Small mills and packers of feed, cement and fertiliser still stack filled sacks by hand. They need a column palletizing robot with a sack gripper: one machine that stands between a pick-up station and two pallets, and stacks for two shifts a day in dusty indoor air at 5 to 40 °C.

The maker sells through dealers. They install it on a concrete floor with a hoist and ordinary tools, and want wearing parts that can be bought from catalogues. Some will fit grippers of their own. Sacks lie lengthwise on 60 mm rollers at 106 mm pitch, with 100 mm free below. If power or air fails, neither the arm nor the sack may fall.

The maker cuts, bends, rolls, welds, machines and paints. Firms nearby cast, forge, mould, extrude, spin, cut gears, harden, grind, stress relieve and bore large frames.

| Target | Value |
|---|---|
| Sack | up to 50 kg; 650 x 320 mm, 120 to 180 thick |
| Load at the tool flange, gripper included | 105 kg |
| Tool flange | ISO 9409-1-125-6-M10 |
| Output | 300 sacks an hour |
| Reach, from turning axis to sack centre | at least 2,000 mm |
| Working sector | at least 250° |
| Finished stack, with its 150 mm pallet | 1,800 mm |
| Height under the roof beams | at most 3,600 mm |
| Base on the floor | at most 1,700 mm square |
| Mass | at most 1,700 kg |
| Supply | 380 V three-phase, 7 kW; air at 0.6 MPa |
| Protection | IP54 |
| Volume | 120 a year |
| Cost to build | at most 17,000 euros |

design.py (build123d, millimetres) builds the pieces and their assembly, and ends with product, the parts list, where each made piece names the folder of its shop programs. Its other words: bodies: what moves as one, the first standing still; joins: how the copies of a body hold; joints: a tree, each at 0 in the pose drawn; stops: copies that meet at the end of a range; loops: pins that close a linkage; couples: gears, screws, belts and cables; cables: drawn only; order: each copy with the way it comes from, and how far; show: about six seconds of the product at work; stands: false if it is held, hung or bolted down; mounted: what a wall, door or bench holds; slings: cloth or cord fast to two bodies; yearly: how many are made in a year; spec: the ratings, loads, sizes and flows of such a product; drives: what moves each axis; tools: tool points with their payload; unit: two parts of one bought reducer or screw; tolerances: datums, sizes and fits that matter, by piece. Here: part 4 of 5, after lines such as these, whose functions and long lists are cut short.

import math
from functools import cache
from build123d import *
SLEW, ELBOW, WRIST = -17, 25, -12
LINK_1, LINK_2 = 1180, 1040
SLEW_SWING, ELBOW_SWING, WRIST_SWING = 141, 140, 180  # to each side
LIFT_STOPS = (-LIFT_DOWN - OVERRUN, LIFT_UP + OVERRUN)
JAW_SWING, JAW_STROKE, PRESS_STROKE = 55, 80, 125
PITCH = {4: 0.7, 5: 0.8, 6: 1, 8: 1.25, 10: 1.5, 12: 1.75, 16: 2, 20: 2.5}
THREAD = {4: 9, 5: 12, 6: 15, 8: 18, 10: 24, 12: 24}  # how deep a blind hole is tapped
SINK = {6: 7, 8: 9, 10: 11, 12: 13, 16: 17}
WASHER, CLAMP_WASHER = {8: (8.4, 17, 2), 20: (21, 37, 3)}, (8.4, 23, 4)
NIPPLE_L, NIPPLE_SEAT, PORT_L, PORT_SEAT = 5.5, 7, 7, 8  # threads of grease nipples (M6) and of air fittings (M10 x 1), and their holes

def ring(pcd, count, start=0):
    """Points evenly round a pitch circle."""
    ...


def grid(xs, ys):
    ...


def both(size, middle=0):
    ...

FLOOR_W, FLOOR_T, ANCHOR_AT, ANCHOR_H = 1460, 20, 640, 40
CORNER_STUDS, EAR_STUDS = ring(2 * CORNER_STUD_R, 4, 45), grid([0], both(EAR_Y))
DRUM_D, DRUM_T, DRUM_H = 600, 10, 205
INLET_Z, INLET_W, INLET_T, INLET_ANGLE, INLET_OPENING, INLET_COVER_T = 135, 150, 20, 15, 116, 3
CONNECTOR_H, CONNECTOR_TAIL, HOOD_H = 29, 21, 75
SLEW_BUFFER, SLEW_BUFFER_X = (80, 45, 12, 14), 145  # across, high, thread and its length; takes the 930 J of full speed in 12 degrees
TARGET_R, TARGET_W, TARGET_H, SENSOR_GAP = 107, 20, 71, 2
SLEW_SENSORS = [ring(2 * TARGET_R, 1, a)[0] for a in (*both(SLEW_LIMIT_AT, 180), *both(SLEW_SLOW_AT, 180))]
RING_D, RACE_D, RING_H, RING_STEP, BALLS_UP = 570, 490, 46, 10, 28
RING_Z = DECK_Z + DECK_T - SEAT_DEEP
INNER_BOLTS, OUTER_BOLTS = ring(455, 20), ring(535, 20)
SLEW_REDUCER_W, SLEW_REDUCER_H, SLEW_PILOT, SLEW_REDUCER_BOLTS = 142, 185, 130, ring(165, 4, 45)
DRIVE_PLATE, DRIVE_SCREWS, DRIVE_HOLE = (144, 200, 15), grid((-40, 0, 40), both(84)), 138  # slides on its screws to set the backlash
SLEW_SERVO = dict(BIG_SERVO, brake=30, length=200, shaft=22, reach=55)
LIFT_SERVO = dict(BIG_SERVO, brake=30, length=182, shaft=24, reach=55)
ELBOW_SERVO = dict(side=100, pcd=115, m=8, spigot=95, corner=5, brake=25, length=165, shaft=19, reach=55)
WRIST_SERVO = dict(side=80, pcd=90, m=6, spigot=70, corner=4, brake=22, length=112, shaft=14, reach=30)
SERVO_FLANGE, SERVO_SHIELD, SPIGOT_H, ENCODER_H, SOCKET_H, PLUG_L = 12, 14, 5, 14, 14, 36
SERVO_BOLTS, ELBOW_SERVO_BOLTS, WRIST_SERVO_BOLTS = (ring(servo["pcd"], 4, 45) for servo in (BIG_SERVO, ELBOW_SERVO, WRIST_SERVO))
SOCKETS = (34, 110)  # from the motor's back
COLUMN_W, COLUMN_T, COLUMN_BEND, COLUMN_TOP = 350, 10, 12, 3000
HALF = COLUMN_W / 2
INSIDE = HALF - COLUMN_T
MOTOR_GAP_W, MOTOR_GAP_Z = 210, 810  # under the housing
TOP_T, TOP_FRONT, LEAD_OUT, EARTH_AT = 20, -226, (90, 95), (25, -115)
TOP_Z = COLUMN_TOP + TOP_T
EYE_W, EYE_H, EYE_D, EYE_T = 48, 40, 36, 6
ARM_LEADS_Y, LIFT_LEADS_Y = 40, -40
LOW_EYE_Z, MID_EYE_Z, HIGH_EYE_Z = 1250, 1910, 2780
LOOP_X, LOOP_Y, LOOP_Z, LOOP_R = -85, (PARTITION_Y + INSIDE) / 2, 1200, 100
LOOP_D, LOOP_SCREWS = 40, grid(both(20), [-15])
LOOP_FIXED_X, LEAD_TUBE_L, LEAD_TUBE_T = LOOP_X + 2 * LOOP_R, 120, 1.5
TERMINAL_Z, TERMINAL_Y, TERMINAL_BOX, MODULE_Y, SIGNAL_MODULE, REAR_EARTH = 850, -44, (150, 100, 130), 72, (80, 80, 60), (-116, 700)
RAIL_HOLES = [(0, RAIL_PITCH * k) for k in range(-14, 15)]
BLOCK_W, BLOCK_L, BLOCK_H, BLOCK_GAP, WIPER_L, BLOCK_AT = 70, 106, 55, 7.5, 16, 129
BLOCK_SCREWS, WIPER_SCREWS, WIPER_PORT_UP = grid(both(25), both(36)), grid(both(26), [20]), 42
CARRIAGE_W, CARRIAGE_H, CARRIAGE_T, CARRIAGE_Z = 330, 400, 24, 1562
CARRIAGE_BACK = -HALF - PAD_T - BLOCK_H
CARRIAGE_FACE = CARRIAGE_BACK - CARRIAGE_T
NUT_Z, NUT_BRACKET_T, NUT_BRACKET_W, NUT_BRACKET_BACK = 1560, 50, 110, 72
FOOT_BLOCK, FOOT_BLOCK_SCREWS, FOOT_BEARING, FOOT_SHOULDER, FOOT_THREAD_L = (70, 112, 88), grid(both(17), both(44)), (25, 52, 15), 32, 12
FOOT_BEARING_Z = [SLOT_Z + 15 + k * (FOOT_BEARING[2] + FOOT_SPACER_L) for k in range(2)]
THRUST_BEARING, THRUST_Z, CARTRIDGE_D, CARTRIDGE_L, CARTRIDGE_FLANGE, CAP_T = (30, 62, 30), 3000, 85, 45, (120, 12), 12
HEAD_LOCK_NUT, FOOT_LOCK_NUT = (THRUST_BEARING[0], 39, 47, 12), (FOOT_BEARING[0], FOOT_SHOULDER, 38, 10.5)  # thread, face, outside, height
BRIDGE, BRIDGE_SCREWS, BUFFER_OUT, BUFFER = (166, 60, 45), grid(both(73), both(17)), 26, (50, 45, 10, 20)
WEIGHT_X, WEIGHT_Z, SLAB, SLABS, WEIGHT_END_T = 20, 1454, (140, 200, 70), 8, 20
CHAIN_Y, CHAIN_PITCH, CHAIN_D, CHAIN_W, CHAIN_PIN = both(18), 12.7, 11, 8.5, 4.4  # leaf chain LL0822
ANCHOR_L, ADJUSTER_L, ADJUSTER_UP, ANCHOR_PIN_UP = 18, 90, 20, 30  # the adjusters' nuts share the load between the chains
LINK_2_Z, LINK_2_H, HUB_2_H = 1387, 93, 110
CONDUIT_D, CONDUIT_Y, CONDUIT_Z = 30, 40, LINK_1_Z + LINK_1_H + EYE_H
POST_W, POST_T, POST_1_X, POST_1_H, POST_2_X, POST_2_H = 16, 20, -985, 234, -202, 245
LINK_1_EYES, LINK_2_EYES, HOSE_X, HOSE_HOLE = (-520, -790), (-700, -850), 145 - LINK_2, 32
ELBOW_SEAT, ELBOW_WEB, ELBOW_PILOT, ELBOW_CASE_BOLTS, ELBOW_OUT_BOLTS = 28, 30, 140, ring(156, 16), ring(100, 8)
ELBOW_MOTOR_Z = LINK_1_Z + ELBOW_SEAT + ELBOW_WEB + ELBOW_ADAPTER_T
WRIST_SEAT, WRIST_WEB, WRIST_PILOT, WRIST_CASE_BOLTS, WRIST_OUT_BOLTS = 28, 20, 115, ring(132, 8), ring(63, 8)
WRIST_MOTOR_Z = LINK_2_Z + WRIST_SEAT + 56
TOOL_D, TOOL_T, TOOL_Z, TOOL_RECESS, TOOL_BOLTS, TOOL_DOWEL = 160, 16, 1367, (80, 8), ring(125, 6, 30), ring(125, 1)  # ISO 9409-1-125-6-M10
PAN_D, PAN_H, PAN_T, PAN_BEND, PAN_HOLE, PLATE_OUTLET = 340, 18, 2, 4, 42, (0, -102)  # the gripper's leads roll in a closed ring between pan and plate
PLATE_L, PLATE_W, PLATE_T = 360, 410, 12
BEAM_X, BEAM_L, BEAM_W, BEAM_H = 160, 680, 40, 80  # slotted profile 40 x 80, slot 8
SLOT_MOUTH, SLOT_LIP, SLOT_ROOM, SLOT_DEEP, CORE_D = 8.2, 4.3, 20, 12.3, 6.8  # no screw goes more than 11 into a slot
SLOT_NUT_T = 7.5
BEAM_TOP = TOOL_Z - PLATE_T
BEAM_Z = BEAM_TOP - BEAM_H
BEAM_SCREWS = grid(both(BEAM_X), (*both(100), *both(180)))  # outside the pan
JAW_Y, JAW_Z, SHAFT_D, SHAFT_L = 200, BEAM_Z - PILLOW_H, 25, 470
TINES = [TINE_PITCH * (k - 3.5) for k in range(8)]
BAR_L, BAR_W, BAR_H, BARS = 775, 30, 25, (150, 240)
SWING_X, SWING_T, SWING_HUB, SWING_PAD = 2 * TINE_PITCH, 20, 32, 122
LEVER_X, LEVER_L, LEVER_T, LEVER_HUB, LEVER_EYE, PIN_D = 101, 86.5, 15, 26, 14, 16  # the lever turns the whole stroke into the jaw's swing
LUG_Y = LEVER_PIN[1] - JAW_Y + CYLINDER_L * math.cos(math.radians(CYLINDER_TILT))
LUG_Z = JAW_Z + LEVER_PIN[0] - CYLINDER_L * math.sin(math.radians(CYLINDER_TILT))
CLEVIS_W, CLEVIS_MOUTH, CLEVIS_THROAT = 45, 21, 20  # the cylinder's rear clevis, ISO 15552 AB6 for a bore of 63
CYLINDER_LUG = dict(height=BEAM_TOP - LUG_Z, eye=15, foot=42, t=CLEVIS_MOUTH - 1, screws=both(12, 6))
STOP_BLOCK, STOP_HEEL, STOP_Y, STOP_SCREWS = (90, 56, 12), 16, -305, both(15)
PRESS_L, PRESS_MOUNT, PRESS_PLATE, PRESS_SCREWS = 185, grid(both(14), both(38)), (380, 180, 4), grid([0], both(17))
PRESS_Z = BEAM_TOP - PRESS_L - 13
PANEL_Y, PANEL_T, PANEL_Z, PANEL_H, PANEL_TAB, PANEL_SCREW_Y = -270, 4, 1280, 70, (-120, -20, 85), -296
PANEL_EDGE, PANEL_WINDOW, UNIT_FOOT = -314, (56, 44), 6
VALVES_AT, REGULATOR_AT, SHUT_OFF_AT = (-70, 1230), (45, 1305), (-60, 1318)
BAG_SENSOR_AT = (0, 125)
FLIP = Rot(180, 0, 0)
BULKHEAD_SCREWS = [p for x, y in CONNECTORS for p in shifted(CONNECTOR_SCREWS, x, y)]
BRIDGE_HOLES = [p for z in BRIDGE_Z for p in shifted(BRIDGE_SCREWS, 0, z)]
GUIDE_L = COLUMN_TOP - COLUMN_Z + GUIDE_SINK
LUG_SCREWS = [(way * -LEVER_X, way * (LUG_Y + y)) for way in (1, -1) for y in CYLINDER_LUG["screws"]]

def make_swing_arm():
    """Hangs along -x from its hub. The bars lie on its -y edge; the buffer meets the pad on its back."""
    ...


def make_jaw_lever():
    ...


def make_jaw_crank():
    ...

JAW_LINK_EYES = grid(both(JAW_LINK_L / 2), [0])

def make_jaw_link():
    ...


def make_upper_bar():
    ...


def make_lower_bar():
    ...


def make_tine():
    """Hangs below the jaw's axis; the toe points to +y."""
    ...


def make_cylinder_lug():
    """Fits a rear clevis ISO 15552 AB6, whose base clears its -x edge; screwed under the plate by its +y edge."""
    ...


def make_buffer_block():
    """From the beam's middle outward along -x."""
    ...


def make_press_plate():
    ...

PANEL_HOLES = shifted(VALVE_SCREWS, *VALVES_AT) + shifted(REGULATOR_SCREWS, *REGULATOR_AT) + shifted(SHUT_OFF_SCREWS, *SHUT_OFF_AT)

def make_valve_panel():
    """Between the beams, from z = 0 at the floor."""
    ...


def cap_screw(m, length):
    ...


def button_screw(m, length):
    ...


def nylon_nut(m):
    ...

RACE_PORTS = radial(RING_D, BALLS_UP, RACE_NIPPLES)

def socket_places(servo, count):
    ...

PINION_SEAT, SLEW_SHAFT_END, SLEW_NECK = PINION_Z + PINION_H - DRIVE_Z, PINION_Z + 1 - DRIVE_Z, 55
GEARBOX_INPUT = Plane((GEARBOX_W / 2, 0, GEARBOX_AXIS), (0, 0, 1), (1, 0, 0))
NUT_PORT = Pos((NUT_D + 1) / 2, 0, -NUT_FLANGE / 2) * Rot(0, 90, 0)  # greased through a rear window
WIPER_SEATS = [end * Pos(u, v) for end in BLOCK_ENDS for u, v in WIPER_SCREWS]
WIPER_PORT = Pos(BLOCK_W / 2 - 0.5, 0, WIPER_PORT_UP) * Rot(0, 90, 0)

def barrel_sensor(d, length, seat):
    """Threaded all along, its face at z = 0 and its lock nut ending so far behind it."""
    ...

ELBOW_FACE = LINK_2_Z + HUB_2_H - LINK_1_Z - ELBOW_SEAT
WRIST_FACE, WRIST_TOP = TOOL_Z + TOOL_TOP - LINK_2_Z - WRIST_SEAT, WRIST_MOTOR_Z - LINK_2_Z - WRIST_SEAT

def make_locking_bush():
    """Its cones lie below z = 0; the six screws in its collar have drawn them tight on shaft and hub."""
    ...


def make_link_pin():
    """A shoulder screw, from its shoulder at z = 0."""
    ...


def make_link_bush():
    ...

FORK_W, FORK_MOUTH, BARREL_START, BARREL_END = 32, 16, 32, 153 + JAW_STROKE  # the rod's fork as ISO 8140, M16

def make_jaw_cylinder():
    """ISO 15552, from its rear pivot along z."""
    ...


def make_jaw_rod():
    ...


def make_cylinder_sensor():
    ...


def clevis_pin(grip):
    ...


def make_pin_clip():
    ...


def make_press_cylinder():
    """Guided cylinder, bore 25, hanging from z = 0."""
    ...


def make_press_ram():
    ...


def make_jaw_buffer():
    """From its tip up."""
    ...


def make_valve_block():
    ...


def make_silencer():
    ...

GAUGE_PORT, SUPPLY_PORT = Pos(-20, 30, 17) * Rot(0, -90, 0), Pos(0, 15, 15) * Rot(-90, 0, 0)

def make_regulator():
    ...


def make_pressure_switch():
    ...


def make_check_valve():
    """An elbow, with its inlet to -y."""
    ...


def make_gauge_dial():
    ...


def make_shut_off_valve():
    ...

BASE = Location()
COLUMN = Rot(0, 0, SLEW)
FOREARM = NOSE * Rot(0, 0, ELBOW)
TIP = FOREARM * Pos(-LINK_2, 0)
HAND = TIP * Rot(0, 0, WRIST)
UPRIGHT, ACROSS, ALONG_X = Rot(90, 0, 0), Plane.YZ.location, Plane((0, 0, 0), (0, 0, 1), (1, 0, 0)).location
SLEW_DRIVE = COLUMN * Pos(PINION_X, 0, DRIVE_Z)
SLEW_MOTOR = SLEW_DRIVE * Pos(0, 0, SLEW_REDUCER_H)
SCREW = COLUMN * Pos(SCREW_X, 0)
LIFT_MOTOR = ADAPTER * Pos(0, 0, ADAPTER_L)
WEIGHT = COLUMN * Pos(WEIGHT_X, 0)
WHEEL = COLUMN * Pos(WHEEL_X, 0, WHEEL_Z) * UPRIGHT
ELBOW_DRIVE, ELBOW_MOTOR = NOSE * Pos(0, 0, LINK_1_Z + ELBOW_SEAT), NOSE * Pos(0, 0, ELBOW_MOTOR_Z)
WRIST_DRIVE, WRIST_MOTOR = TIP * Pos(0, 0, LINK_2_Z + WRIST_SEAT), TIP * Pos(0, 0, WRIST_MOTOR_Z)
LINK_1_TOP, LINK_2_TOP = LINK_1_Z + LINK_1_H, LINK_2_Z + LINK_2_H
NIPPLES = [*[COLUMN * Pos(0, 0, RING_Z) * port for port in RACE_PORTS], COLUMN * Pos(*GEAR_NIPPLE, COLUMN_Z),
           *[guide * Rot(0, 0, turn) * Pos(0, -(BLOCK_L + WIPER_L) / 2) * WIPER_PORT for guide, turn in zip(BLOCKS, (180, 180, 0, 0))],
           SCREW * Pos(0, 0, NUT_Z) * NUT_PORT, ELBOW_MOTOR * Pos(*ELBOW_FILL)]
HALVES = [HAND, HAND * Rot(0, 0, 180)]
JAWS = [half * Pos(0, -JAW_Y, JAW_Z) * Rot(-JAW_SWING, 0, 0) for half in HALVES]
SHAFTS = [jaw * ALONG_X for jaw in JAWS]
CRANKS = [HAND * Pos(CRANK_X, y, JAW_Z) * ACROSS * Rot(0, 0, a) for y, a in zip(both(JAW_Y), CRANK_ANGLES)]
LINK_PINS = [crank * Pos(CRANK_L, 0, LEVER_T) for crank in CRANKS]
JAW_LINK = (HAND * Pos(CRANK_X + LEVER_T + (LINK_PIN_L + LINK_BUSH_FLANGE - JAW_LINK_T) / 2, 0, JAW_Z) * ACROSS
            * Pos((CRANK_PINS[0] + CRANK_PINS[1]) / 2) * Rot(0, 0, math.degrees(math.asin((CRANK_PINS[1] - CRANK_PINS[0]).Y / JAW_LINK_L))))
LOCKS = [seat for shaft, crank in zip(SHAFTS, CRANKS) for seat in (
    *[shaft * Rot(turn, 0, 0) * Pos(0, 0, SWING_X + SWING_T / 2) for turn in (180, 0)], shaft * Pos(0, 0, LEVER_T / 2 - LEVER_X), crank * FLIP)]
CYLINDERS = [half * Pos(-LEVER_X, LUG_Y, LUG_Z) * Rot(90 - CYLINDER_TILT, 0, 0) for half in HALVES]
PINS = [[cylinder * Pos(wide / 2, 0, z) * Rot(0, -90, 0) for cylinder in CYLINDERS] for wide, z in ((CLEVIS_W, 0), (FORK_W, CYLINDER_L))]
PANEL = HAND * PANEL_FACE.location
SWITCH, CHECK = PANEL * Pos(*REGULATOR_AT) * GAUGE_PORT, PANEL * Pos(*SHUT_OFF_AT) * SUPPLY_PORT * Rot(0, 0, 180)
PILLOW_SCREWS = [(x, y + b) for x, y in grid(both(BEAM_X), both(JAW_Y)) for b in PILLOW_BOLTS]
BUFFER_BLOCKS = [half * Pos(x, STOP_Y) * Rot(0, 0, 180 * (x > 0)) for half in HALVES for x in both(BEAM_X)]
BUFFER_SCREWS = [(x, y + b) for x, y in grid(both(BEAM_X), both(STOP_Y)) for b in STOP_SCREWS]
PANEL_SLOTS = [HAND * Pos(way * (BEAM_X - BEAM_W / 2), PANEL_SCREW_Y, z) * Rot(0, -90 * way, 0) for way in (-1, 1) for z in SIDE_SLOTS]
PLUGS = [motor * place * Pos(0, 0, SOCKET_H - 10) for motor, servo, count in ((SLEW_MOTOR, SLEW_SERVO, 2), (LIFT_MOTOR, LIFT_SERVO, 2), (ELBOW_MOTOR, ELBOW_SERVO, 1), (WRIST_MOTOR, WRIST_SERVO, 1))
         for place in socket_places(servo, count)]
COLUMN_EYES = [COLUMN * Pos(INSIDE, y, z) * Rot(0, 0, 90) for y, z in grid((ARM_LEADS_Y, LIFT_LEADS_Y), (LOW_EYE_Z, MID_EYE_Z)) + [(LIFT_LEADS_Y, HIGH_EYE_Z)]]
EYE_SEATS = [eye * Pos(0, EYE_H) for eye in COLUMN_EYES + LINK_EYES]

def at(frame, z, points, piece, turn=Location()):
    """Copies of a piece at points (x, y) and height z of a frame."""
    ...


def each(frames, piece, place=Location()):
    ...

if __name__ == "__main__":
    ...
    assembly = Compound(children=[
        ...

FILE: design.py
        *each(LOCKS, make_locking_bush()),  # Locking bush
        *each([shaft * Pos(0, 0, x - SWING_T / 2) for shaft in SHAFTS for x in both(SWING_X)], make_swing_arm()),  # Swing arm
        *each(SHAFTS, make_jaw_lever(), Pos(0, 0, -LEVER_X - LEVER_T / 2)),  # Jaw lever
        *each(CRANKS, make_jaw_crank()),  # Jaw crank
        JAW_LINK * make_jaw_link(),  # Jaw link-1
        *at(JAW_LINK, 0, JAW_LINK_EYES, make_link_bush()),  # Link bush
        *each(LINK_PINS, make_link_pin()),  # Link pin
        *each(JAWS, make_upper_bar(), Pos(0, 0, -BARS[0])),  # Upper bar
        *each(JAWS, make_lower_bar(), Pos(0, 0, -BARS[1])),  # Lower bar
        *each([jaw * Pos(x, BAR_W / 2, -s) for jaw in JAWS for x, s in grid(both(SWING_X), BARS)], button_screw(8, 45), Rot(-90, 0, 0)),  # Bar screw
        *each([jaw * Pos(x, 0) for jaw in JAWS for x in TINES], make_tine()),  # Tine
        *each([jaw * Pos(x, -BAR_W / 2, -BARS[0]) for jaw in JAWS for x in TINES], button_screw(6, 20), UPRIGHT),  # Tine screw
        *each(HALVES, make_cylinder_lug(), Pos(-LEVER_X - CYLINDER_LUG["t"] / 2, LUG_Y, LUG_Z) * ACROSS),  # Cylinder lug
        *at(HAND, TOOL_Z, LUG_SCREWS, button_screw(8, 25)),  # Lug screw

        *each(CYLINDERS, make_jaw_cylinder()),  # Jaw cylinder
        *each(CYLINDERS, make_jaw_rod()),  # Jaw rod
        *each(CYLINDERS, make_cylinder_sensor()),  # Cylinder sensor
        *each(PINS[0], clevis_pin(CLEVIS_W)),  # Lug pin
        *each(PINS[0], make_pin_clip(), Pos(0, 0, CLEVIS_W + 0.12) * Rot(0, 0, 90)),  # Lug pin clip
        *each(PINS[1], clevis_pin(FORK_W)),  # Lever pin
        *each(PINS[1], make_pin_clip(), Pos(0, 0, FORK_W + 0.12) * Rot(0, 0, -90)),  # Lever pin clip
        *each(BUFFER_BLOCKS, make_buffer_block(), Pos(0, 0, BEAM_Z - STOP_BLOCK[2])),  # Buffer block
        *at(HAND, BEAM_Z - STOP_BLOCK[2] - WASHER[8][2], BUFFER_SCREWS, cap_screw(8, 25), FLIP),  # Buffer block screw
        *each(BUFFER_BLOCKS, make_jaw_buffer(), Pos(BEAM_X - SWING_X, 0, JAW_Z)),  # Jaw buffer
        HAND * Pos(0, 0, BEAM_TOP) * make_press_cylinder(),  # Press cylinder-1
        HAND * Pos(0, 0, BEAM_TOP) * make_press_ram(),  # Press ram-1
        *at(HAND, TOOL_Z - SINK[6], PRESS_MOUNT, cap_screw(6, 16)),  # Press cylinder screw
        HAND * Pos(0, 0, PRESS_Z - PRESS_PLATE[2]) * make_press_plate(),  # Press plate-1
        *at(HAND, PRESS_Z - PRESS_PLATE[2], PRESS_SCREWS, button_screw(8, 12), FLIP),  # Press plate screw
        HAND * Pos(*BAG_SENSOR_AT, TOOL_Z - 60) * FLIP * barrel_sensor(18, 60, 60 - PLATE_T),  # Bag sensor-1
        HAND * make_valve_panel(),  # Valve panel-1
        *each(PANEL_SLOTS, cap_screw(8, 16), Pos(0, 0, PANEL_T + WASHER[8][2])),  # Panel screw
        PANEL * Pos(*VALVES_AT) * make_valve_block(),  # Valve block-1
        *each([PANEL * Pos(*VALVES_AT) * Pos(x, -30, 12) for x in both(24)], make_silencer(), UPRIGHT),  # Silencer
        PANEL * Pos(*REGULATOR_AT) * make_regulator(),  # Regulator-1
        PANEL * Pos(*REGULATOR_AT) * make_gauge_dial(),  # Gauge dial-1
        PANEL * Pos(*SHUT_OFF_AT) * make_shut_off_valve(),  # Shut-off valve-1
        CHECK * make_check_valve(),  # Check valve-1
        SWITCH * make_pressure_switch(),  # Pressure switch-1
        *at(PANEL, UNIT_FOOT, PANEL_HOLES, cap_screw(4, 16)),  # Valve screw
        *at(PANEL, -PANEL_T, PANEL_HOLES, nylon_nut(4), FLIP),  # Valve nut
    ])


# ======== The product
WHITE, YELLOW, BLUE, BLACK = "#e9e9ec paint", "#e8b410 paint", "#3f6f8f paint", "black paint"
S235, S355, SHEET, C45 = "mild steel S235", "structural steel S355", "steel DC01", "steel C45"
ALU, ALU_SHEET, ALU_PROFILE = "aluminium 6061-T6", "aluminium 5052-H32", "aluminium 6063-T6"
UP, DOWN = (0, 0, 1), (0, 0, -1)


def point(frame, x=0, y=0, z=0):
    return [round(v, 3) for v in (frame * Pos(x, y, z)).position]


def way(frame, direction=UP):
    return [round(v, 6) for v in ((frame * Pos(*direction)).position - frame.position).normalized()]


def made(material, finish):
    return {"material": material, "finish": finish}


def standard(name):
    return {"bought": name}


def bought(name, finish, grams, threads=(), material="steel"):
    return {"bought": name, "finish": finish, "material": material, "grams": grams, **({"threads": list(threads)} if threads else {})}


def holes(m, frames, depth, pitch=None, male=False):
    """Threads that run down the z of each frame."""
    return [{"male": male, "d": m, "pitch": pitch or PITCH[m], "from": point(f), "to": point(f, 0, 0, -depth)} for f in frames]


def faces(z, points, turn=Location()):
    return [Pos(x, y, z) * turn for x, y in points]


def servo_parts(axis, name, servo, sockets, finish, grams, body):
    threads = holes(23, [place * Pos(0, 0, SOCKET_H) for place in socket_places(servo, sockets)], SOCKET_H, 1, True)
    return {f"{axis} motor": (1, body, bought(name, finish, 0.22 * grams, threads, "aluminium")),
            f"{axis} stator": (1, body, bought(name, "copper", 0.38 * grams)),
            f"{axis} brake": (1, body, bought(name, "blackened steel", 0.12 * grams)),
            f"{axis} motor shaft": (1, f"{axis.lower()} rotor", bought(name, "steel", 0.25 * grams)),
            f"{axis} encoder": (1, body, bought(name, "black plastic", 0.03 * grams, material="PA6-GF30"))}


SLEWING_RING = "four-point ball slewing ring 570, inner teeth m4 z102, sealed"
SLEW_GEARING = "planetary reducer 142, 30:1, 450 N m, taper roller bearings for 13 kN at 70 from the flange, splined shaft DIN 5480"
LIFT_GEARING = "right-angle bevel gearbox 136, 3:1, hollow output"
ELBOW_GEARING, WRIST_GEARING = "cycloidal reducer size 170, 125:1, 495 N m, tilting moment 2430 N m", "planetary flange reducer 110, 50:1, cross-roller bearing"
BALL_SCREW, GUIDE_BLOCK, THRUST_PAIR = "ball screw 40 x 40 with flanged nut", "guide block size 35, long", "angular-contact bearing pair 30 x 62 x 30"
JAW_CYLINDER, PRESS_CYLINDER = "air cylinder ISO 15552 63 x 80 with forks and 24 V sensor", "guided air cylinder 25 x 125"
PILLOW_BLOCK, REGULATOR = "pillow block bearing UCP 205", "reverse-flow air regulator with gauge, 1 MPa"
MATCHED_BEARING = "angular-contact ball bearing 7205 B, 25 x 52 x 15, sealed, matched for light preload"
POWER_CONNECTOR = "heavy-duty power connector 16B, socket and plug, keyed, 12 poles 690 V 40 A, 12 poles 10 A and earth"
SIGNAL_CONNECTOR = "heavy-duty signal connector 16B, socket and plug, keyed, screened, 40 poles 10 A"
LEAF_CHAIN, ENERGY_CHAIN = "leaf chain ISO 4347 LL0822, 18 kN, 179 links", "closed energy chain 28 x 40, bend radius 100, 1440 long, with clamping end blocks"
PAIR, EARTHED = ("near jaw", "far jaw"), ("column", "column", "base")

# name: copies, the body that carries them (or the bodies that share them out), what it is
parts = {
    "Floor plate": (1, "base", {**made(S235, "steel"), "threads": holes(20, faces(FLOOR_T, CORNER_STUDS + EAR_STUDS), FLOOR_T)}),
    "Anchor": (8, "base", {**bought("resin anchor M20, the end above the floor", "zinc steel", 150, holes(20, [BASE], FLOOR_T + ANCHOR_H, male=True)), "hosted": True}),  # the rest is bonded into the concrete floor
    "Anchor washer": (8, "base", standard("ISO7089 M20")),
    "Anchor nut": (8, "base", standard("ISO4032 M20")),
    "Foot stud": (6, "base", standard("ROD M20x130")),
    "Clamp strap": (4, "base", made(S355, "zinc steel")),
    "Clamp heel": (4, "base", made(S235, "zinc steel")),
    "Foot washer": (6, "base", standard("ISO7089 M20")),
    "Foot nut": (6, "base", standard("ISO4032 M20")),
    "Pedestal foot": (1, "base", made(S235, WHITE)),
    "Drum": (1, "base", made(S235, WHITE)),
    "Gusset": (4, "base", made(S235, WHITE)),
    "Connector pad": (1, "base", made(S235, WHITE)),
    "Inlet cover": (1, "base", made(SHEET, WHITE)),
    "Inlet cover screw": (4, "base", standard("ISO7380 M5x12")),
    "Inlet grommet": (1, "base", bought("clamping grommet 48 x 3 for conduit", "black rubber", 8, material="rubber EPDM")),
    "Bulkhead": (1, "base", made(S235, WHITE)),
    "Base connector": (1, "base", bought(POWER_CONNECTOR, "grey paint", 300, material="aluminium")),
    "Power plug": (1, "base", bought(POWER_CONNECTOR, "grey paint", 380, material="aluminium")),
    "Signal connector": (1, "base", bought(SIGNAL_CONNECTOR, "aluminium", 260, material="aluminium")),
    "Signal plug": (1, "base", bought(SIGNAL_CONNECTOR, "aluminium", 340, material="aluminium")),
    "Air bulkhead": (1, "base", bought("push-in bulkhead coupling for 10 mm air tube, M20 x 1.5", "nickel", 70, holes(20, [BASE], CONNECTOR_TAIL, 1.5, True), "brass")),
    "Connector screw": (len(BULKHEAD_SCREWS), "base", standard("ISO4762 M4x10")),
    "Pedestal top": (1, "base", made(S235, WHITE)),
    "Slew stop": (1, "base", made(S355, WHITE)),
    "Sensor target": (1, "base", made(S235, WHITE)),
    "Slew buffer": (2, "base", bought("solid polyurethane buffer 80 x 45, 1000 J, stud M12", "black rubber", 380, holes(SLEW_BUFFER[2], [BASE], SLEW_BUFFER[3], male=True), "TPU")),
    "Slewing inner ring": (1, "base", bought(SLEWING_RING, "blackened steel", 21000)),
    "Inner ring screw": (20, "base", standard("ISO4762 M16x50")),

    "Slewing outer ring": (1, "column", bought(SLEWING_RING, "blackened steel", 22000, holes(16, faces(RING_STEP + RING_H, OUTER_BOLTS), 34) + holes(6, RACE_PORTS, NIPPLE_SEAT))),
    "Turntable": (1, "column", made(S235, WHITE)),
    "Turntable screw": (20, "column", standard("ISO4762 M16x40")),
    "Turntable plug": (1, "column", bought("ribbed hole plug 25", "white plastic", 3, material="rubber NBR")),
    "Grease nipple": (len(NIPPLES), ("column", "carriage", "carriage"), bought("grease nipple DIN 71412 A M6", "zinc steel", 3, holes(6, [BASE], NIPPLE_L, male=True))),
    "Skirt": (1, "column", made(S235, WHITE)),
    "Slew dog": (1, "column", made(S355, WHITE)),
    "Slew sensor": (len(SLEW_SENSORS), "column", bought("inductive sensor M12, flush, 4 mm range, 24 V", "nickel", 30, holes(12, [BASE], 60, 1, True), "brass")),
    "Drive plate": (1, "column", made(S355, "blackened steel")),
    "Drive plate screw": (len(DRIVE_SCREWS), "column", standard("ISO4762 M12x35")),
    "Slew reducer": (1, "column", bought(SLEW_GEARING, "aluminium", 13000, holes(10, faces(0, SLEW_REDUCER_BOLTS, FLIP), 24) + holes(8, faces(SLEW_REDUCER_H, SERVO_BOLTS), 20))),
    "Slew output": (1, "slew pinion", bought(SLEW_GEARING, "steel", 5400, holes(10, faces(SLEW_SHAFT_END, [(0, 0)], FLIP), 24))),
    "Slew input": (1, "slew rotor", bought(SLEW_GEARING, "steel", 600)),
    "Slew reducer screw": (4, "column", standard("ISO4762 M10x35")),
    "Pinion": (1, "slew pinion", made("alloy steel 42CrMo4", "steel")),
    "Pinion washer": (1, "slew pinion", {**made(S235, "zinc steel"), "folder": "end_washer"}),
    "Pinion screw": (1, "slew pinion", standard("ISO7380 M10x25")),
    **servo_parts("Slew", "servo motor 400 V 2 kW 3000 rpm with brake and absolute encoder", SLEW_SERVO, 2, BLACK, 9500, "column"),
    "Slew motor screw": (4, "column", standard("ISO4762 M8x30")),

    "Column near half": (1, "column", made(S235, WHITE)),
    "Column far half": (1, "column", made(S235, WHITE)),
    "Side rib": (4, "column", made(S235, WHITE)),
    "Front rib": (2, "column", made(S235, WHITE)),
    "Corner lug": (4, "column", made(S235, WHITE)),
    "Column eye": (len(COLUMN_EYES), "column", {**made(S235, WHITE), "folder": "cable_eye"}),
    "Partition": (1, "column", made(S235, WHITE)),
    "Loop lug": (1, "column", made(S235, WHITE)),
    "Screw shelf": (1, "column", made(S235, WHITE)),
    "Rail pad": (2, "column", made(S235, WHITE)),
    "Rail": (2, "column", bought("profile rail size 35 x 2280", "steel", 14400)),
    "Rail screw": (2 * len(RAIL_HOLES), "column", standard("ISO4762 M8x30")),
    "Buffer bridge": (2, "column", made(S235, "blackened steel")),
    "Bridge screw": (len(BRIDGE_HOLES), "column", standard("ISO4762 M10x55")),
    "Buffer stud": (1, "column", standard("ROD M10x40")),
    "Buffer post": (1, "column", made(S235, "blackened steel")),
    "Lift buffer": (2, "column", bought("solid polyurethane buffer 50 x 45, 350 J, stud M10", "black rubber", 150, holes(BUFFER[2], [BASE], BUFFER[3], male=True), "TPU")),
    "Lift sensor": (2, "column", bought("inductive sensor M12, long, 4 mm range, 24 V", "nickel", 40, holes(12, [BASE], 90, 1, True), "brass")),
    "Bellows bracket": (2, "column", made(SHEET, WHITE)),
    "Bracket screw": (4, "column", standard("ISO4762 M6x12")),
    "Lower bellows": (1, "column", bought("pleated way cover 336 x 112, 130 shut, 1950 open", "black fabric", 1400, material="fabric")),
    "Upper bellows": (1, "column", bought("pleated way cover 336 x 112, 150 shut, 2000 open", "black fabric", 1500, material="fabric")),
    "Rear cover": (2, "column", made(SHEET, BLUE)),
    "Cover screw": (12, "column", standard("ISO7380 M6x12")),
    "Hatch": (2, "column", made(SHEET, WHITE)),
    "Hatch pull": (2, "column", made(S235, WHITE)),
    "Hatch screw": (8, "column", standard("ISO7380 M4x10")),
    "Side cup": (2, "column", bought("deep blind grommet 45 x 10", "black rubber", 18, material="rubber EPDM")),
    "Housing near side": (1, "column", made(SHEET, YELLOW)),
    "Housing far side": (1, "column", made(SHEET, YELLOW)),
    "Housing back": (1, "column", made(SHEET, YELLOW)),
    "Housing washer": (6, "column", bought("toothed lock washer M5", "zinc steel", 0.3)),
    "Housing screw": (6, "column", standard("ISO7380 M5x10")),
    "Junction box": (1, "column", bought("die-cast junction box IP65, 690 V 32 A terminals, separate screened compartments for motor and signal lines, EMC glands", "grey paint", 1500, material="aluminium")),
    "Signal module": (1, "column", bought("fieldbus input-output module (IO-Link master) IP67, 8 ports, 24 V 4 A with a separate supply for valves", "dark grey plastic", 250, material="PC V0")),
    "Terminal screw": (4, "column", standard("ISO4762 M5x12")),

    "Top plate": (1, "column", made(S235, WHITE)),
    "Top plate screw": (4, "column", standard("ISO4762 M16x40")),
    "Top dowel": (2, "column", standard("ISO2338 8x32")),
    "Top grommet": (1, "column", bought("cable grommet 32 x 20", "black rubber", 8, material="rubber EPDM")),
    "Earth lock washer": (3, EARTHED, bought("toothed lock washer M6", "zinc steel", 0.4)),
    "Earth lug": (3, EARTHED, bought("earth ring lug M6 for 6 mm2", "tin", 3, material="copper")),
    "Earth screw": (3, EARTHED, standard("ISO4762 M6x12")),
    "Foot block": (1, "column", made(C45, "blackened steel")),
    "Foot block screw": (4, "column", standard("ISO4762 M8x90")),
    "Foot bearing outer": (2, "column", bought(MATCHED_BEARING, "steel", 70)),
    "Foot bearing inner": (2, "lift screw", bought(MATCHED_BEARING, "steel", 60)),
    "Foot inner spacer": (1, "lift screw", made(C45, "steel")),
    "Foot outer spacer": (1, "column", made(C45, "steel")),
    "Foot lock nut": (1, "lift screw", bought("self-locking bearing nut GUK M25 x 1.5", "blackened steel", 45, holes(FOOT_BEARING[0], [FLIP], FOOT_LOCK_NUT[3], 1.5))),
    "Ball screw": (1, "lift screw", bought(BALL_SCREW, "steel", 21800, holes(30, faces(THRUST_Z + THRUST_BEARING[2] + 15, [(0, 0)]), 16, 1.5, True)
                                           + holes(FOOT_BEARING[0], faces(FOOT_BEARING_Z[0] - FOOT_THREAD_L, [(0, 0)], FLIP), FOOT_THREAD_L + 1, 1.5, True))),
    "Bearing cartridge": (1, "column", made(C45, "blackened steel")),
    "Screw seal": (1, "column", bought("shaft seal 40 x 55 x 7", "black rubber", 14, material="rubber NBR")),
    "Thrust bearing outer": (1, "column", bought(THRUST_PAIR, "steel", 300)),
    "Thrust bearing inner": (1, "lift screw", bought(THRUST_PAIR, "steel", 150)),
    "Lock nut": (1, "lift screw", bought("self-locking bearing nut GUK M30 x 1.5", "blackened steel", 75, holes(30, faces(12, [(0, 0)]), 12, 1.5))),
    "Bearing cap": (1, "column", made(C45, "blackened steel")),
    "Cartridge screw": (4, "column", standard("ISO7380 M8x40")),
    "Lift gearbox": (1, "column", bought(LIFT_GEARING, WHITE, 10500, holes(8, [GEARBOX_INPUT.location * f for f in faces(0, SERVO_BOLTS)], 20))),
    "Lift output": (1, "lift screw", bought(LIFT_GEARING, "steel", 800)),
    "Lift input": (1, "lift rotor", bought(LIFT_GEARING, "steel", 1000)),
    "Gearbox screw": (4, "column", standard("ISO4762 M10x30")),
    "Lift adapter": (1, "column", made(ALU, "aluminium")),
    "Window plug": (2, "column", bought("ribbed hole plug 44", "black rubber", 9, material="rubber NBR")),
    **servo_parts("Lift", "servo motor 400 V 3 kW 3000 rpm with brake and absolute encoder", LIFT_SERVO, 2, BLACK, 11000, "column"),
    "Lift motor screw": (4, "column", standard("ISO4762 M8x100")),

    "Wheel hanger": (2, "column", made(S235, "zinc steel")),
    "Hanger screw": (4, "column", standard("ISO4762 M8x35")),
    "Wheel axle": (1, "column", made(C45, "blackened steel")),
    "Axle washer": (1, "column", {**made(S235, "zinc steel"), "folder": "end_washer"}),
    "Axle screw": (1, "column", standard("ISO7380 M10x25")),
    "Wheel spacer": (2, "column", made(C45, "blackened steel")),
    "Wheel sleeve": (1, "column", made(C45, "blackened steel")),
    "Wheel bearing inner": (2, "column", standard("BEARING 6204")),
    "Wheel bearing outer": (2, "chain wheel", standard("BEARING 6204")),
    "Chain wheel": (1, "chain wheel", made(C45, "blackened steel")),
    "Guide rod": (2, "column", bought("hardened and ground shaft 20 h6 x 2670, one end tapped M10", "steel", 6570, holes(10, faces(GUIDE_L, [(0, 0)]), THREAD[10]))),
    "Guide rod screw": (2, "column", standard("ISO4762 M10x40")),
    "Weight buffer": (2, "column", bought("polyurethane ring buffer 50 x 80 for a rod of 20", "black rubber", 160, material="TPU")),
    "Weight end": (2, "counterweight", made(S235, "dark grey paint")),
    "Weight bush": (4, "counterweight", bought("sintered bronze bush 20 x 24 x 20", "bronze", 20, material="sintered bronze")),
    "Weight slab": (SLABS, "counterweight", made(S235, "dark grey paint")),
    "Tie rod": (2, "counterweight", standard("ROD M16x650")),
    "Tie nut": (4, "counterweight", standard("ISO7040 M16")),
    "Chain anchor": (2, "counterweight", bought("leaf chain anchor M12 x 18 with pin, for LL0822", "blackened steel", 70, holes(12, [BASE], ANCHOR_L, male=True))),
    "Chain adjuster": (2, "carriage", bought("leaf chain anchor M12 x 90 with pin, for LL0822", "blackened steel", 135, holes(12, [BASE], ADJUSTER_L, male=True))),
    "Adjuster nut": (4, "carriage", standard("ISO4032 M12")),
    "Leaf chain head": (2, "carriage", bought(LEAF_CHAIN, "blackened steel", 10)),
    "Leaf chain tail": (2, "counterweight", bought(LEAF_CHAIN, "blackened steel", 10)),

    "Guide block": (4, "carriage", bought(GUIDE_BLOCK, "#55585c paint", 1850, holes(8, faces(BLOCK_H, BLOCK_SCREWS), 12) + holes(4, WIPER_SEATS, 8))),
    "Block wiper": (8, "carriage", bought("end cap with wiper for a guide block size 35", "#1fa37a plastic", 35, holes(6, [WIPER_PORT], NIPPLE_SEAT), "acetal (POM)")),
    "Wiper screw": (16, "carriage", standard("ISO4762 M4x16")),
    "Carriage plate": (1, "carriage", made(S235, WHITE)),
    "Block screw": (16, "carriage", standard("ISO4762 M8x25")),
    "Nut bracket": (1, "carriage", made(S235, "blackened steel")),
    "Nut shim": (1, "carriage", made(S235, "steel")),
    "Nut bracket screw": (4, "carriage", standard("ISO4762 M10x35")),
    "Ball nut": (1, "carriage", bought(BALL_SCREW, "steel", 2600, holes(6, [NUT_PORT], NIPPLE_SEAT))),
    "Ball nut screw": (4, "carriage", standard("ISO4762 M10x35")),
    "Cable arm": (1, "carriage", made(S235, "zinc steel")),
    "Cable arm screw": (2, "carriage", standard("ISO4762 M6x16")),
    **{f"Energy chain {end} end": (1, body, bought(ENERGY_CHAIN, "black plastic", 55, holes(5, faces(0, LOOP_SCREWS), THREAD[5]), "PA6-GF30")) for end, body in (("moving", "carriage"), ("fixed", "column"))},
    "Energy chain screw": (4, ("carriage", "column"), standard("ISO4762 M5x16")),
    "Bellows frame": (2, "carriage", made(SHEET, BLACK)),
    "Frame screw": (6, "carriage", standard("ISO7380 M5x12")),

    "Root flange": (1, "carriage", made(S235, YELLOW)),
    "Root screw": (8, "carriage", standard("ISO4762 M12x30")),
    "Root dowel": (2, "carriage", standard("ISO2338 10x40")),
    "First link side": (2, "carriage", made(S235, YELLOW)),
    "First link deck": (2, "carriage", made(S235, YELLOW)),
    "First link rib": (2, "carriage", made(S235, YELLOW)),
    "High post": (1, "carriage", made(S235, YELLOW)),
    "Conduit eye": (4, ("carriage", "forearm"), {**made(S235, YELLOW), "folder": "cable_eye"}),
    "Buffer seat": (1, "carriage", made(S235, YELLOW)),
    "Elbow buffer": (2, "carriage", bought("solid polyurethane block buffer 58 x 20 x 45 on a steel base, 450 J", "black rubber", 110, material="TPU")),
    "Elbow buffer screw": (4, "carriage", standard("ISO4762 M6x25")),
    "Elbow housing": (1, "carriage", made(S355, YELLOW)),
    "Elbow reducer": (1, "carriage", bought(ELBOW_GEARING, "blackened steel", 3300)),
    "Elbow output": (1, "forearm", bought(ELBOW_GEARING, "blackened steel", 4100, holes(10, faces(ELBOW_FACE, ELBOW_OUT_BOLTS, FLIP), 22) + holes(10, faces(ELBOW_FACE + 5, [(0, 0)], FLIP), PORT_SEAT, 1))),
    "Drain plug": (1, "forearm", bought("screw plug DIN 908 M10 x 1 with seal", "zinc steel", 7, holes(10, [BASE], PORT_L, 1, True))),
    "Elbow input": (1, "elbow rotor", bought(ELBOW_GEARING, "steel", 250)),
    "Elbow reducer screw": (16, "carriage", standard("ISO4762 M6x35")),
    "Elbow adapter": (1, "carriage", made(ALU, "aluminium")),
    "Elbow O-ring": (2, "carriage", standard("ORING 135x2.5")),
    "Elbow seal": (1, "carriage", bought("shaft seal 34 x 48 x 7", "black rubber", 11, material="rubber NBR")),
    "Elbow adapter screw": (4, "carriage", standard("ISO4762 M6x20")),
    **servo_parts("Elbow", "servo motor 400 V 1.5 kW 3000 rpm with brake and absolute encoder", ELBOW_SERVO, 1, BLACK, 5400, "carriage"),
    "Elbow motor screw": (4, "carriage", standard("ISO4762 M8x25")),
    "Elbow lid": (2, "carriage", made(SHEET, YELLOW)),
    "Elbow lid screw": (4, "carriage", standard("ISO7380 M4x8")),

    "Elbow hub": (1, "forearm", made(S355, YELLOW)),
    "Elbow hub screw": (8, "forearm", standard("ISO4762 M10x40")),
    "Hub lid": (1, "forearm", made(SHEET, YELLOW)),
    "Hub lid screw": (4, "forearm", standard("ISO7380 M4x8")),
    "Second link side": (2, "forearm", made(S235, YELLOW)),
    "Second link deck": (2, "forearm", made(S235, YELLOW)),
    "Second link rib": (2, "forearm", made(S235, YELLOW)),
    "Stop block": (1, "forearm", made(S235, YELLOW)),
    "Low post": (1, "forearm", made(S235, YELLOW)),
    "Link grommet": (1, "forearm", bought("cable grommet 32 x 6", "black rubber", 4, material="rubber EPDM")),
    "Feed-through": (1, "forearm", bought("angled snap-in bulkhead 32 for air and signals", "black plastic", 22, material="PA6")),
    "Lead pan": (1, "forearm", made(ALU_SHEET, "aluminium")),
    "Pan screw": (4, "forearm", standard("ISO7380 M4x8")),
    "Wrist housing": (1, "forearm", made(S355, YELLOW)),
    "Wrist reducer": (1, "forearm", bought(WRIST_GEARING, "blackened steel", 3300, holes(6, faces(WRIST_TOP, WRIST_SERVO_BOLTS), 15))),
    "Wrist output": (1, "gripper", bought(WRIST_GEARING, "steel", 2000, holes(6, faces(WRIST_FACE, WRIST_OUT_BOLTS, FLIP), 16))),
    "Wrist input": (1, "wrist rotor", bought(WRIST_GEARING, "steel", 130)),
    "Wrist reducer screw": (8, "forearm", standard("ISO4762 M6x30")),
    **servo_parts("Wrist", "servo motor 400 V 0.4 kW 3000 rpm with brake and absolute encoder", WRIST_SERVO, 1, "aluminium", 2500, "forearm"),
    "Wrist motor screw": (4, "forearm", standard("ISO4762 M6x25")),
    "Wrist lid": (2, "forearm", made(SHEET, YELLOW)),
    "Wrist lid screw": (4, "forearm", standard("ISO7380 M4x8")),
    "Servo plug": (6, ("column",) * 4 + ("carriage", "forearm"), bought("keyed servo plug M23, 630 V 30 A", "black plastic", 80, holes(23, faces(10, [(0, 0)]), 10, 1), "zinc")),
    "Eye grommet": (len(EYE_SEATS), ("column",) * len(COLUMN_EYES) + ("carriage", "carriage", "forearm", "forearm"), bought("cable grommet 36 x 6", "black rubber", 4, material="rubber EPDM")),
    "Post grommet": (2, ("carriage", "forearm"), bought("clamping grommet 36 x 20 for conduit", "black rubber", 10, material="rubber EPDM")),
    "Conduit gland": (1, "carriage", bought("push-in conduit gland 36 x 48", "black rubber", 20, material="rubber EPDM")),
    "Lead tube": (1, "carriage", made(S235, "zinc steel")),

    "Tool flange": (1, "gripper", made(C45, "blackened steel")),
    "Tool flange screw": (len(WRIST_OUT_BOLTS), "gripper", standard("ISO4762 M6x20")),
    "Tool dowel": (1, "gripper", standard("ISO2338 10x24")),
    "Gripper plate": (1, "gripper", made(ALU, "aluminium")),
    "Centring boss": (1, "gripper", made(ALU, "aluminium")),
    "Plate feed-through": (1, "gripper", bought("angled snap-in bulkhead 32 for air and signals, long", "black plastic", 22, material="PA6")),
    "Gripper screw": (6, "gripper", standard("ISO4762 M10x25")),
    "Gripper beam": (2, "gripper", made(ALU_PROFILE, "#8d9094 aluminium")),
    "Beam cap": (4, "gripper", bought("profile end cap 40 x 80 with ribbed pins", "black plastic", 12, material="PA6")),
    "Slot nut": (len(BEAM_SCREWS + PILLOW_SCREWS + BUFFER_SCREWS + PANEL_SLOTS), "gripper", bought("slot nut 8, M8", "zinc steel", 17, holes(8, faces(-SLOT_LIP, [(0, 0)]), SLOT_NUT_T))),
    "Slot washer": (len(BEAM_SCREWS + BUFFER_SCREWS + PANEL_SLOTS), "gripper", bought("hardened washer 8.4 x 17 x 2", "zinc steel", 2.7)),
    "Beam screw": (len(BEAM_SCREWS), "gripper", standard("ISO7380 M8x25")),
    "Pillow block": (4, "gripper", bought(PILLOW_BLOCK, "dark grey paint", 600, material="cast iron")),
    "Pillow block washer": (8, "gripper", bought("clamping washer DIN 6340, 8.4 x 23 x 4", "blackened steel", 11)),
    "Pillow block screw": (8, "gripper", standard("ISO4762 M8x30")),
    "Bearing insert": (4, PAIR, bought(PILLOW_BLOCK, "steel", 200, holes(6, [Pos(-18, 0, 18) * Rot(0, -90, 0)], 5.5))),
    "Insert screw": (4, PAIR, standard("ISO4026 M6x6")),
    "Jaw shaft": (2, PAIR, made(C45, "steel")),
    "Locking bush": (len(LOCKS), PAIR, bought("keyless locking bush (shaft clamp) 25 x 34, 250 N m", "steel", 220)),
    "Swing arm": (4, PAIR, made(ALU, "aluminium")),
    "Jaw lever": (2, PAIR, made(C45, "blackened steel")),
    "Jaw crank": (2, PAIR, made(C45, "blackened steel")),
    "Jaw link": (1, "jaw link", made(ALU, "aluminium")),
    "Link bush": (2, "jaw link", bought("flanged sintered bronze bush 10 x 14 x 11.5", "bronze", 7, material="sintered bronze")),
    "Link pin": (2, PAIR, bought("shoulder screw ISO 7379 10 x 12, M8", "blackened steel", 22, holes(8, [BASE], 13, male=True))),
    "Upper bar": (2, PAIR, made(ALU, "#7c8086 aluminium")),
    "Lower bar": (2, PAIR, made(ALU, "#7c8086 aluminium")),
    "Bar screw": (8, PAIR, standard("ISO7380 M8x45")),
    "Tine": (16, PAIR, made("stainless steel 304", "stainless steel")),
    "Tine screw": (16, PAIR, standard("ISO7380 M6x20")),
    "Cylinder lug": (2, "gripper", made(S235, "zinc steel")),
    "Lug screw": (4, "gripper", standard("ISO7380 M8x25")),
    "Jaw cylinder": (2, ("near barrel", "far barrel"), bought(JAW_CYLINDER, "aluminium", 1600, material="aluminium")),
    "Jaw rod": (2, ("near rod", "far rod"), bought(JAW_CYLINDER, "chrome", 900)),
    "Cylinder sensor": (2, ("near barrel", "far barrel"), bought(JAW_CYLINDER, "black plastic", 5, material="PA6")),
    "Lug pin": (2, "gripper", bought("clevis pin 16 x 50, grooved", "zinc steel", 85)),
    "Lug pin clip": (2, "gripper", standard("DIN6799 12")),
    "Lever pin": (2, PAIR, bought("clevis pin 16 x 37, grooved", "zinc steel", 65)),
    "Lever pin clip": (2, PAIR, standard("DIN6799 12")),
    "Buffer block": (4, "gripper", made(ALU, "aluminium")),
    "Buffer block screw": (8, "gripper", standard("ISO4762 M8x25")),
    "Jaw buffer": (4, "gripper", bought("shock absorber M12 x 1, adjustable", "blackened steel", 60, holes(12, faces(85, [(0, 0)]), 75, 1, True))),
    "Press cylinder": (1, "gripper", bought(PRESS_CYLINDER, "aluminium", 1600, holes(6, faces(0, PRESS_MOUNT), 13), "aluminium")),
    "Press ram": (1, "press", bought(PRESS_CYLINDER, "chrome", 900, holes(8, faces(PRESS_Z - BEAM_TOP, PRESS_SCREWS, FLIP), 10))),
    "Press cylinder screw": (4, "gripper", standard("ISO4762 M6x16")),
    "Press plate": (1, "press", made(ALU_SHEET, BLACK)),
    "Press plate screw": (2, "press", standard("ISO7380 M8x12")),
    "Bag sensor": (1, "gripper", bought("diffuse optical sensor M18, 24 V", "black plastic", 40, holes(18, [BASE], 60, 1, True), "PBT-GF30")),
    "Valve panel": (1, "gripper", made(ALU_SHEET, "aluminium")),
    "Panel screw": (4, "gripper", standard("ISO4762 M8x16")),
    "Valve block": (1, "gripper", bought("valve terminal with IO-Link node, three bistable 5/2 valves 24 V 1 W, flow controls and four sensor inputs", "light grey plastic", 450,
                                         holes(10, [Pos(x, -30, 12) * UPRIGHT for x in both(24)], 8, 1), "aluminium")),
    "Silencer": (2, "gripper", bought("air silencer M10 x 1", "black plastic", 5, holes(10, [BASE], 7, 1, True), "HDPE")),
    "Regulator": (1, "gripper", bought(REGULATOR, "black plastic", 330, holes(10, [GAUGE_PORT], PORT_SEAT, 1), "aluminium")),
    "Gauge dial": (1, "gripper", bought(REGULATOR, "white paint", 10, material="aluminium")),
    "Shut-off valve": (1, "gripper", bought("lockable 3/2 air shut-off valve that vents its outlet", "#c0281e plastic", 120, holes(10, [SUPPLY_PORT], PORT_SEAT, 1), "aluminium")),
    "Check valve": (1, "gripper", bought("push-in elbow with check valve, 8 mm tube, M10 x 1", "nickel", 25, holes(10, [BASE], PORT_L, 1, True), "brass")),
    "Pressure switch": (1, "gripper", bought("pressure switch 24 V, set to 0.5 MPa, M10 x 1", "#c0281e plastic", 35, holes(10, [BASE], PORT_L, 1, True), "brass")),
    "Valve screw": (6, "gripper", standard("ISO4762 M4x16")),
    "Valve nut": (6, "gripper", standard("ISO10511 M4")),
}
BODIES = ["base", "column", "slew pinion", "slew rotor", "carriage", "lift screw", "lift rotor", "counterweight", "chain wheel", "forearm", "elbow rotor",
          "gripper", "wrist rotor", *PAIR, "jaw link", "near barrel", "far barrel", "near rod", "far rod", "press"]


def copies(name, *numbers):
    return [f"{name}-{k}" for k in numbers or range(1, parts[name][0] + 1)]


def unit(*names):
    return [f"{name}-1" for name in names]


def carried_by(body):
    shares = {name: [on] if isinstance(on, str) else on for name, (_, on, _) in parts.items()}
    return [copy for name, on in shares.items() for k, copy in enumerate(copies(name)) if on[k * len(on) // parts[name][0]] == body]


def joined(how, these, those):
    return [[a, b, how] for a in these for b in those]


def paired(how, these, those):
    return [[a, b, how] for a, b in zip(these, those)]


# Welds are MIG fillets: 7 along the rail pads; 12 on the slew stop and its dog, but 8 on the quarter of the dog that faces the ring's teeth. Each frame is painted as a whole.
# Each frame is stress relieved, then clamped on a boring mill, which cuts all its seats in one setting: on the column
# those of the ring, the rails, the shelf and the lugs. The programs show each seat on its own piece
NEAR, FAR = copies("Column near half"), copies("Column far half")
joins = [
    *paired("weld", copies("Clamp strap"), copies("Clamp heel")),
    *joined("weld", copies("Drum"), copies("Pedestal foot") + copies("Pedestal top") + copies("Connector pad") + copies("Gusset")),
    *joined("weld", copies("Pedestal foot"), copies("Gusset") + copies("Bulkhead")), *joined("weld", copies("Slew stop"), unit("Pedestal top", "Drum", "Sensor target")),
    *joined("weld", copies("Turntable"), NEAR + FAR + copies("Skirt") + copies("Slew dog") + copies("Side rib") + copies("Front rib")),
    *joined("weld", NEAR, FAR + copies("Side rib", 3, 4) + copies("Front rib", 2) + copies("Corner lug", 1, 3) + copies("Column eye", 3, 4, 5) + copies("Screw shelf") + copies("Rail pad", 2)),
    *joined("weld", FAR, copies("Side rib", 1, 2) + copies("Front rib", 1) + copies("Corner lug", 2, 4) + copies("Column eye", 1, 2) + unit("Screw shelf", "Rail pad", "Partition", "Loop lug")),
    ["Partition-1", "Loop lug-1", "weld"],
    *paired("weld", copies("Hatch"), copies("Hatch pull")),
    *joined("weld", copies("Housing back"), copies("Housing near side") + copies("Housing far side")),
    *joined("weld", copies("First link deck"), copies("First link side") + copies("Root flange") + copies("Elbow housing")),
    *joined("weld", copies("Root flange"), copies("First link side") + copies("First link rib")),
    *joined("weld", copies("Elbow housing"), copies("First link side")), *joined("weld", copies("Second link side"), copies("Elbow hub") + copies("Wrist housing")),
    *joined("weld", copies("First link deck", 2), copies("First link rib") + copies("High post") + copies("Conduit eye", 1, 2)),
    ["First link deck-1", "Buffer seat-1", "weld"], ["Elbow hub-1", "Stop block-1", "weld"],
    *joined("weld", copies("Second link deck"), copies("Second link side") + copies("Elbow hub") + copies("Wrist housing")),
    *joined("weld", copies("Second link deck", 2), copies("Second link rib") + copies("Low post") + copies("Conduit eye", 3, 4) + copies("Stop block")),
    *paired("press", copies("Weight bush"), copies("Weight end", 1, 1, 2, 2)),
    *joined("press", copies("Wheel bearing outer"), copies("Chain wheel")),
    *joined("press", copies("Root dowel"), copies("Carriage plate")), *paired("press", copies("Top dowel"), copies("Corner lug", 1, 4)),
    *paired("press", copies("Weight buffer"), copies("Guide rod")), *joined("press", copies("Link bush"), copies("Jaw link")),

    *paired("linked", copies("Leaf chain tail") + copies("Leaf chain head"), copies("Chain anchor") + copies("Chain adjuster")),
    *paired("clamp", copies("Locking bush"), copies("Jaw shaft", 1, 1, 1, 1, 2, 2, 2, 2)),
    *paired("clamp", copies("Locking bush"), [hub for k in (1, 2) for hub in copies("Swing arm", 2 * k - 1, 2 * k) + copies("Jaw lever", k) + copies("Jaw crank", k)]),
    *paired("press", copies("Beam cap"), copies("Gripper beam", 1, 2, 2, 1)),
    *paired("glue", unit("Lower bellows", "Upper bellows") * 2, copies("Bellows bracket") + copies("Bellows frame")),  # bonded end cuffs; the bracket and the frame unscrew
    *joined("press", copies("Foot bearing inner"), copies("Ball screw")), ["Screw seal-1", "Bearing cartridge-1", "press"], ["Elbow seal-1", "Elbow adapter-1", "press"],
    *paired("press", copies("Elbow O-ring"), unit("Elbow adapter", "Elbow reducer")),  # stretched into their grooves
    *joined("press", copies("Window plug"), copies("Lift adapter")), ["Tool dowel-1", "Tool flange-1", "press"], ["Feed-through-1", "Second link deck-1", "snap"],
    ["Turntable plug-1", "Turntable-1", "press"], ["Lead tube-1", "Conduit gland-1", "press"], ["Centring boss-1", "Gripper plate-1", "press"], ["Plate feed-through-1", "Gripper plate-1", "snap"],
]


def hinge(name, on, frame, z=0, **more):
    return {"name": name, "type": "hinge", "on": on, "moves": more.pop("moves", name), "at": point(frame, 0, 0, z), "axis": way(frame), **more}


def slide(name, on, frame, z, direction, travel, **more):
    return {"name": name, "type": "slide", "on": on, "moves": more.pop("moves", name), "at": point(frame, 0, 0, z), "axis": way(frame, direction), "range": list(travel), **more}


joints = [
    hinge("slew", "base", BASE, RING_Z + RING_H / 2, moves="column", range=list(both(SLEW_SWING, -SLEW))),
    hinge("slew pinion", "column", SLEW_DRIVE),
    hinge("slew rotor", "column", SLEW_MOTOR),
    slide("lift", "column", COLUMN * Pos(CARRIAGE_BACK, 0), CARRIAGE_Z, UP, LIFT_STOPS, moves="carriage"),
    hinge("lift screw", "column", SCREW, THRUST_Z),
    hinge("lift rotor", "column", LIFT_MOTOR),
    slide("counterweight", "column", WEIGHT, WEIGHT_Z, UP, (-LIFT_STOPS[1], -LIFT_STOPS[0])),
    hinge("chain wheel", "column", WHEEL),
    hinge("elbow", "carriage", ELBOW_DRIVE, moves="forearm", range=list(both(ELBOW_SWING, -ELBOW))),  # near full fold, the controller keeps the open jaws off the column
    hinge("elbow rotor", "carriage", ELBOW_MOTOR),
    hinge("wrist", "forearm", WRIST_DRIVE, moves="gripper", range=list(both(WRIST_SWING, -WRIST))),
    hinge("wrist rotor", "forearm", WRIST_MOTOR),
    *[joint for side, shaft, cylinder in zip(("near", "far"), SHAFTS, CYLINDERS) for joint in (
        hinge(f"{side} jaw", "gripper", shaft, range=[0, JAW_SWING]),
        hinge(f"{side} barrel", "gripper", cylinder * Rot(0, 90, 0), range=[-3, 3]),
        slide(f"{side} rod", f"{side} barrel", cylinder, 180, UP, (-0.5, JAW_STROKE + 0.5)))],
    hinge("jaw link", "near jaw", LINK_PINS[0]),
    slide("press", "gripper", HAND, PRESS_Z, DOWN, (0, PRESS_STROKE)),
]


# ---- Cables
def station(body, frame, place, direction):
    return [body, point(frame, *place), way(frame, direction)]


def at_plug(body, number):
    return station(body, PLUGS[number], (0, 0, PLUG_L), DOWN)


def cable(d, *stations, finish="black rubber"):
    return {"d": d, "finish": finish, "through": list(stations)}


def beside(stations, angle, off=7.5):
    """The same way, for one lead of a bundle."""
    side, last, out = Vector(way(COLUMN, (*ring(2, 1, angle)[0], 0))), Vector(UP), []
    for body, place, direction in stations:
        axis = last.cross(Vector(direction))
        if axis.length > 1e-6:
            side = side.rotate(Axis((0, 0, 0), axis), last.get_angle(Vector(direction)))
        last = Vector(direction)
        out.append([body, [round(v, 2) for v in Vector(place) + side * off], direction])
    return out


AHEAD, BACK, LEFT, RIGHT = (-1, 0, 0), (1, 0, 0), (0, -1, 0), (0, 1, 0)
EYE_X, OVER_MOTOR_Z, ELBOW_BOW = INSIDE - EYE_H, MOTOR_GAP_Z - 48, 30  # the bow is slack for the straight arm
ELBOW_PLUG_Z, LIFT_SENSOR_X = ELBOW_MOTOR_Z + ELBOW_SERVO["length"] - SOCKETS[0], CARRIAGE_BACK + SENSOR_GAP + 90
column = lambda place, direction: station("column", COLUMN, place, direction)
carriage = lambda place, direction: station("carriage", COLUMN, place, direction)
forearm = lambda place, direction: station("forearm", FOREARM, place, direction)
gripper = lambda place, direction: station("gripper", HAND, place, direction)
base = lambda place, direction: station("base", BASE, place, direction)


def from_the_cabinet(y, z, socket, reach):
    """In the floor conduit, off its middle by y and z, and on to a plug."""
    return [[body, [a, b + y, c + z], heading] for body, (a, b, c), heading in FLOOR_WAY] + [station("base", socket, (0, 0, reach), DOWN)]


def from_the_socket(socket):
    return station("base", socket, (0, 0, -CONNECTOR_TAIL), DOWN)


def into_the_column(y, z, x=HALF + 35):
    """From under the junction box or the signal module, over the slew motor and up the rear wall."""
    return [column((x, y, z), DOWN), column(((x + EYE_X) / 2, y, OVER_MOTOR_Z), AHEAD), column((EYE_X, y, MOTOR_GAP_Z + 10), UP)]


FLOOR_WAY = [base((-FLOOR_W / 2, -65, 62), BACK), base((-ANCHOR_AT, -55, 64), (1, 0.15, 0.08)), base((-480, -20, 100), (1, 0.2, 0.3)), base((-DRUM_D / 2, 0, INLET_Z), BACK)]
TIE = Plane(FLOOR_WAY[1][1], z_dir=FLOOR_WAY[1][2]).location
CHAIN_END = (0, 0, ANCHOR_PIN_UP + CHAIN_PITCH + CHAIN_D / 2)
LOOP_BEND = [column((LOOP_FIXED_X, LOOP_Y, LOOP_Z), DOWN), column((LOOP_X + LOOP_R, LOOP_Y, LOOP_Z - LOOP_R), AHEAD), column((LOOP_X, LOOP_Y, LOOP_Z), UP)]
LOOP_WAY = [column((EYE_X, ARM_LEADS_Y, LOW_EYE_Z - 20), UP), column((EYE_X, ARM_LEADS_Y, MID_EYE_Z + 20), UP), column(((EYE_X + LOOP_FIXED_X) / 2, (ARM_LEADS_Y + LOOP_Y) / 2, MID_EYE_Z + 70), (-0.1, 1, 0)),
            column((LOOP_FIXED_X, LOOP_Y, MID_EYE_Z + 20), DOWN), *LOOP_BEND,
            carriage((LOOP_X, LOOP_Y, NUT_Z + NUT_BRACKET_T + 10), UP), carriage((LOOP_X - 10, 86, CONDUIT_Z), (-0.35, -0.9, 0.1)), carriage((CARRIAGE_FACE + LEAD_TUBE_L, CONDUIT_Y, CONDUIT_Z), AHEAD)]
LINK_1_WAY = [carriage((CARRIAGE_FACE, CONDUIT_Y, CONDUIT_Z), AHEAD), carriage((LINK_1_EYES[1] - 2, CONDUIT_Y, CONDUIT_Z), AHEAD), carriage((POST_1_X + 102, CONDUIT_Y / 2, 1775), (-0.15, -0.15, 1)),
              carriage((POST_1_X + POST_T / 2, 0, LINK_1_TOP + POST_1_H), AHEAD), carriage((POST_1_X - POST_T / 2, 0, LINK_1_TOP + POST_1_H), AHEAD)]
OVER_ELBOW = [carriage((-LINK_1 + 10, ELBOW_BOW, 1815), (-1, -0.1, -0.5))]
LINK_2_WAY = [forearm((POST_2_X + POST_T / 2, 0, LINK_2_TOP + POST_2_H), AHEAD), forearm((POST_2_X - POST_T / 2, 0, LINK_2_TOP + POST_2_H), AHEAD), forearm((POST_2_X - 105, 0, 1625), (-0.1, 0, -1)),
              forearm((POST_2_X - 215, 0, LINK_2_TOP + EYE_H + 6), (-1, 0, -0.05)), forearm((LINK_2_EYES[0], 0, LINK_2_TOP + EYE_H), AHEAD), forearm((LINK_2_EYES[1] - 5, 0, LINK_2_TOP + EYE_H), AHEAD)]
ARM_WAY = LOOP_WAY + LINK_1_WAY + OVER_ELBOW + LINK_2_WAY
ELBOW_BRANCH = [carriage((-LINK_1 + 85, 8, 1822), DOWN), carriage((-LINK_1 + 125, 8, 1785), BACK), carriage((-LINK_1 + 162, 4, 1748), DOWN), carriage((-LINK_1 + 120, 0, ELBOW_PLUG_Z), AHEAD), at_plug("carriage", 4)]
LIFT_WAY = [column((EYE_X, LIFT_LEADS_Y, LOW_EYE_Z - 20), UP), column((EYE_X, LIFT_LEADS_Y, HIGH_EYE_Z + 10), UP), column((*LEAD_OUT, COLUMN_TOP - 30), UP), column((*LEAD_OUT, TOP_Z + 60), UP)]
ENCODER_Z = WRIST_MOTOR_Z + WRIST_SERVO["length"] - ENCODER_H / 2
BOX_LOW, MODULE_LOW = TERMINAL_Z - TERMINAL_BOX[1] / 2, TERMINAL_Z - SIGNAL_MODULE[1] / 2
PAN_OUTER, PAN_INNER, PAN_TURN = PAN_D / 2 - 8, TOOL_D / 2 + 5, 75  # the U stands at 15 degrees at one end of the wrist's range, and at 144 at the other
VALVE_BACK = PANEL_Y - PANEL_T
VALVE_Y = VALVE_BACK - 11
BARRELS = list(zip(("near barrel", "far barrel"), CYLINDERS))


def down_the_link(y):
    return [forearm((HOSE_X, y, LINK_2_TOP), DOWN), forearm((HOSE_X, y, LINK_2_Z), DOWN)]


def round_the_wrist(z):
    """Along the pan's rim, back in a U, and round the flange to the plate's outlet."""
    bend = (PAN_OUTER - PAN_INNER) / 2
    return [station("forearm", TIP, (LINK_2 + HOSE_X + 8, 18, z), RIGHT), *[station("forearm", TIP * Rot(0, 0, a), (PAN_OUTER, 0, z), RIGHT) for a in (PAN_TURN / 2, PAN_TURN)],
            station("forearm", TIP * Rot(0, 0, PAN_TURN), (PAN_INNER + bend, bend, z), AHEAD),
            *[station("gripper", HAND * Rot(0, 0, PAN_TURN - WRIST - 45 * k), (PAN_INNER, 0, z), LEFT) for k in range(4)], gripper((18, PLATE_OUTLET[1] + 9, z), (-1, -0.4, 0))]
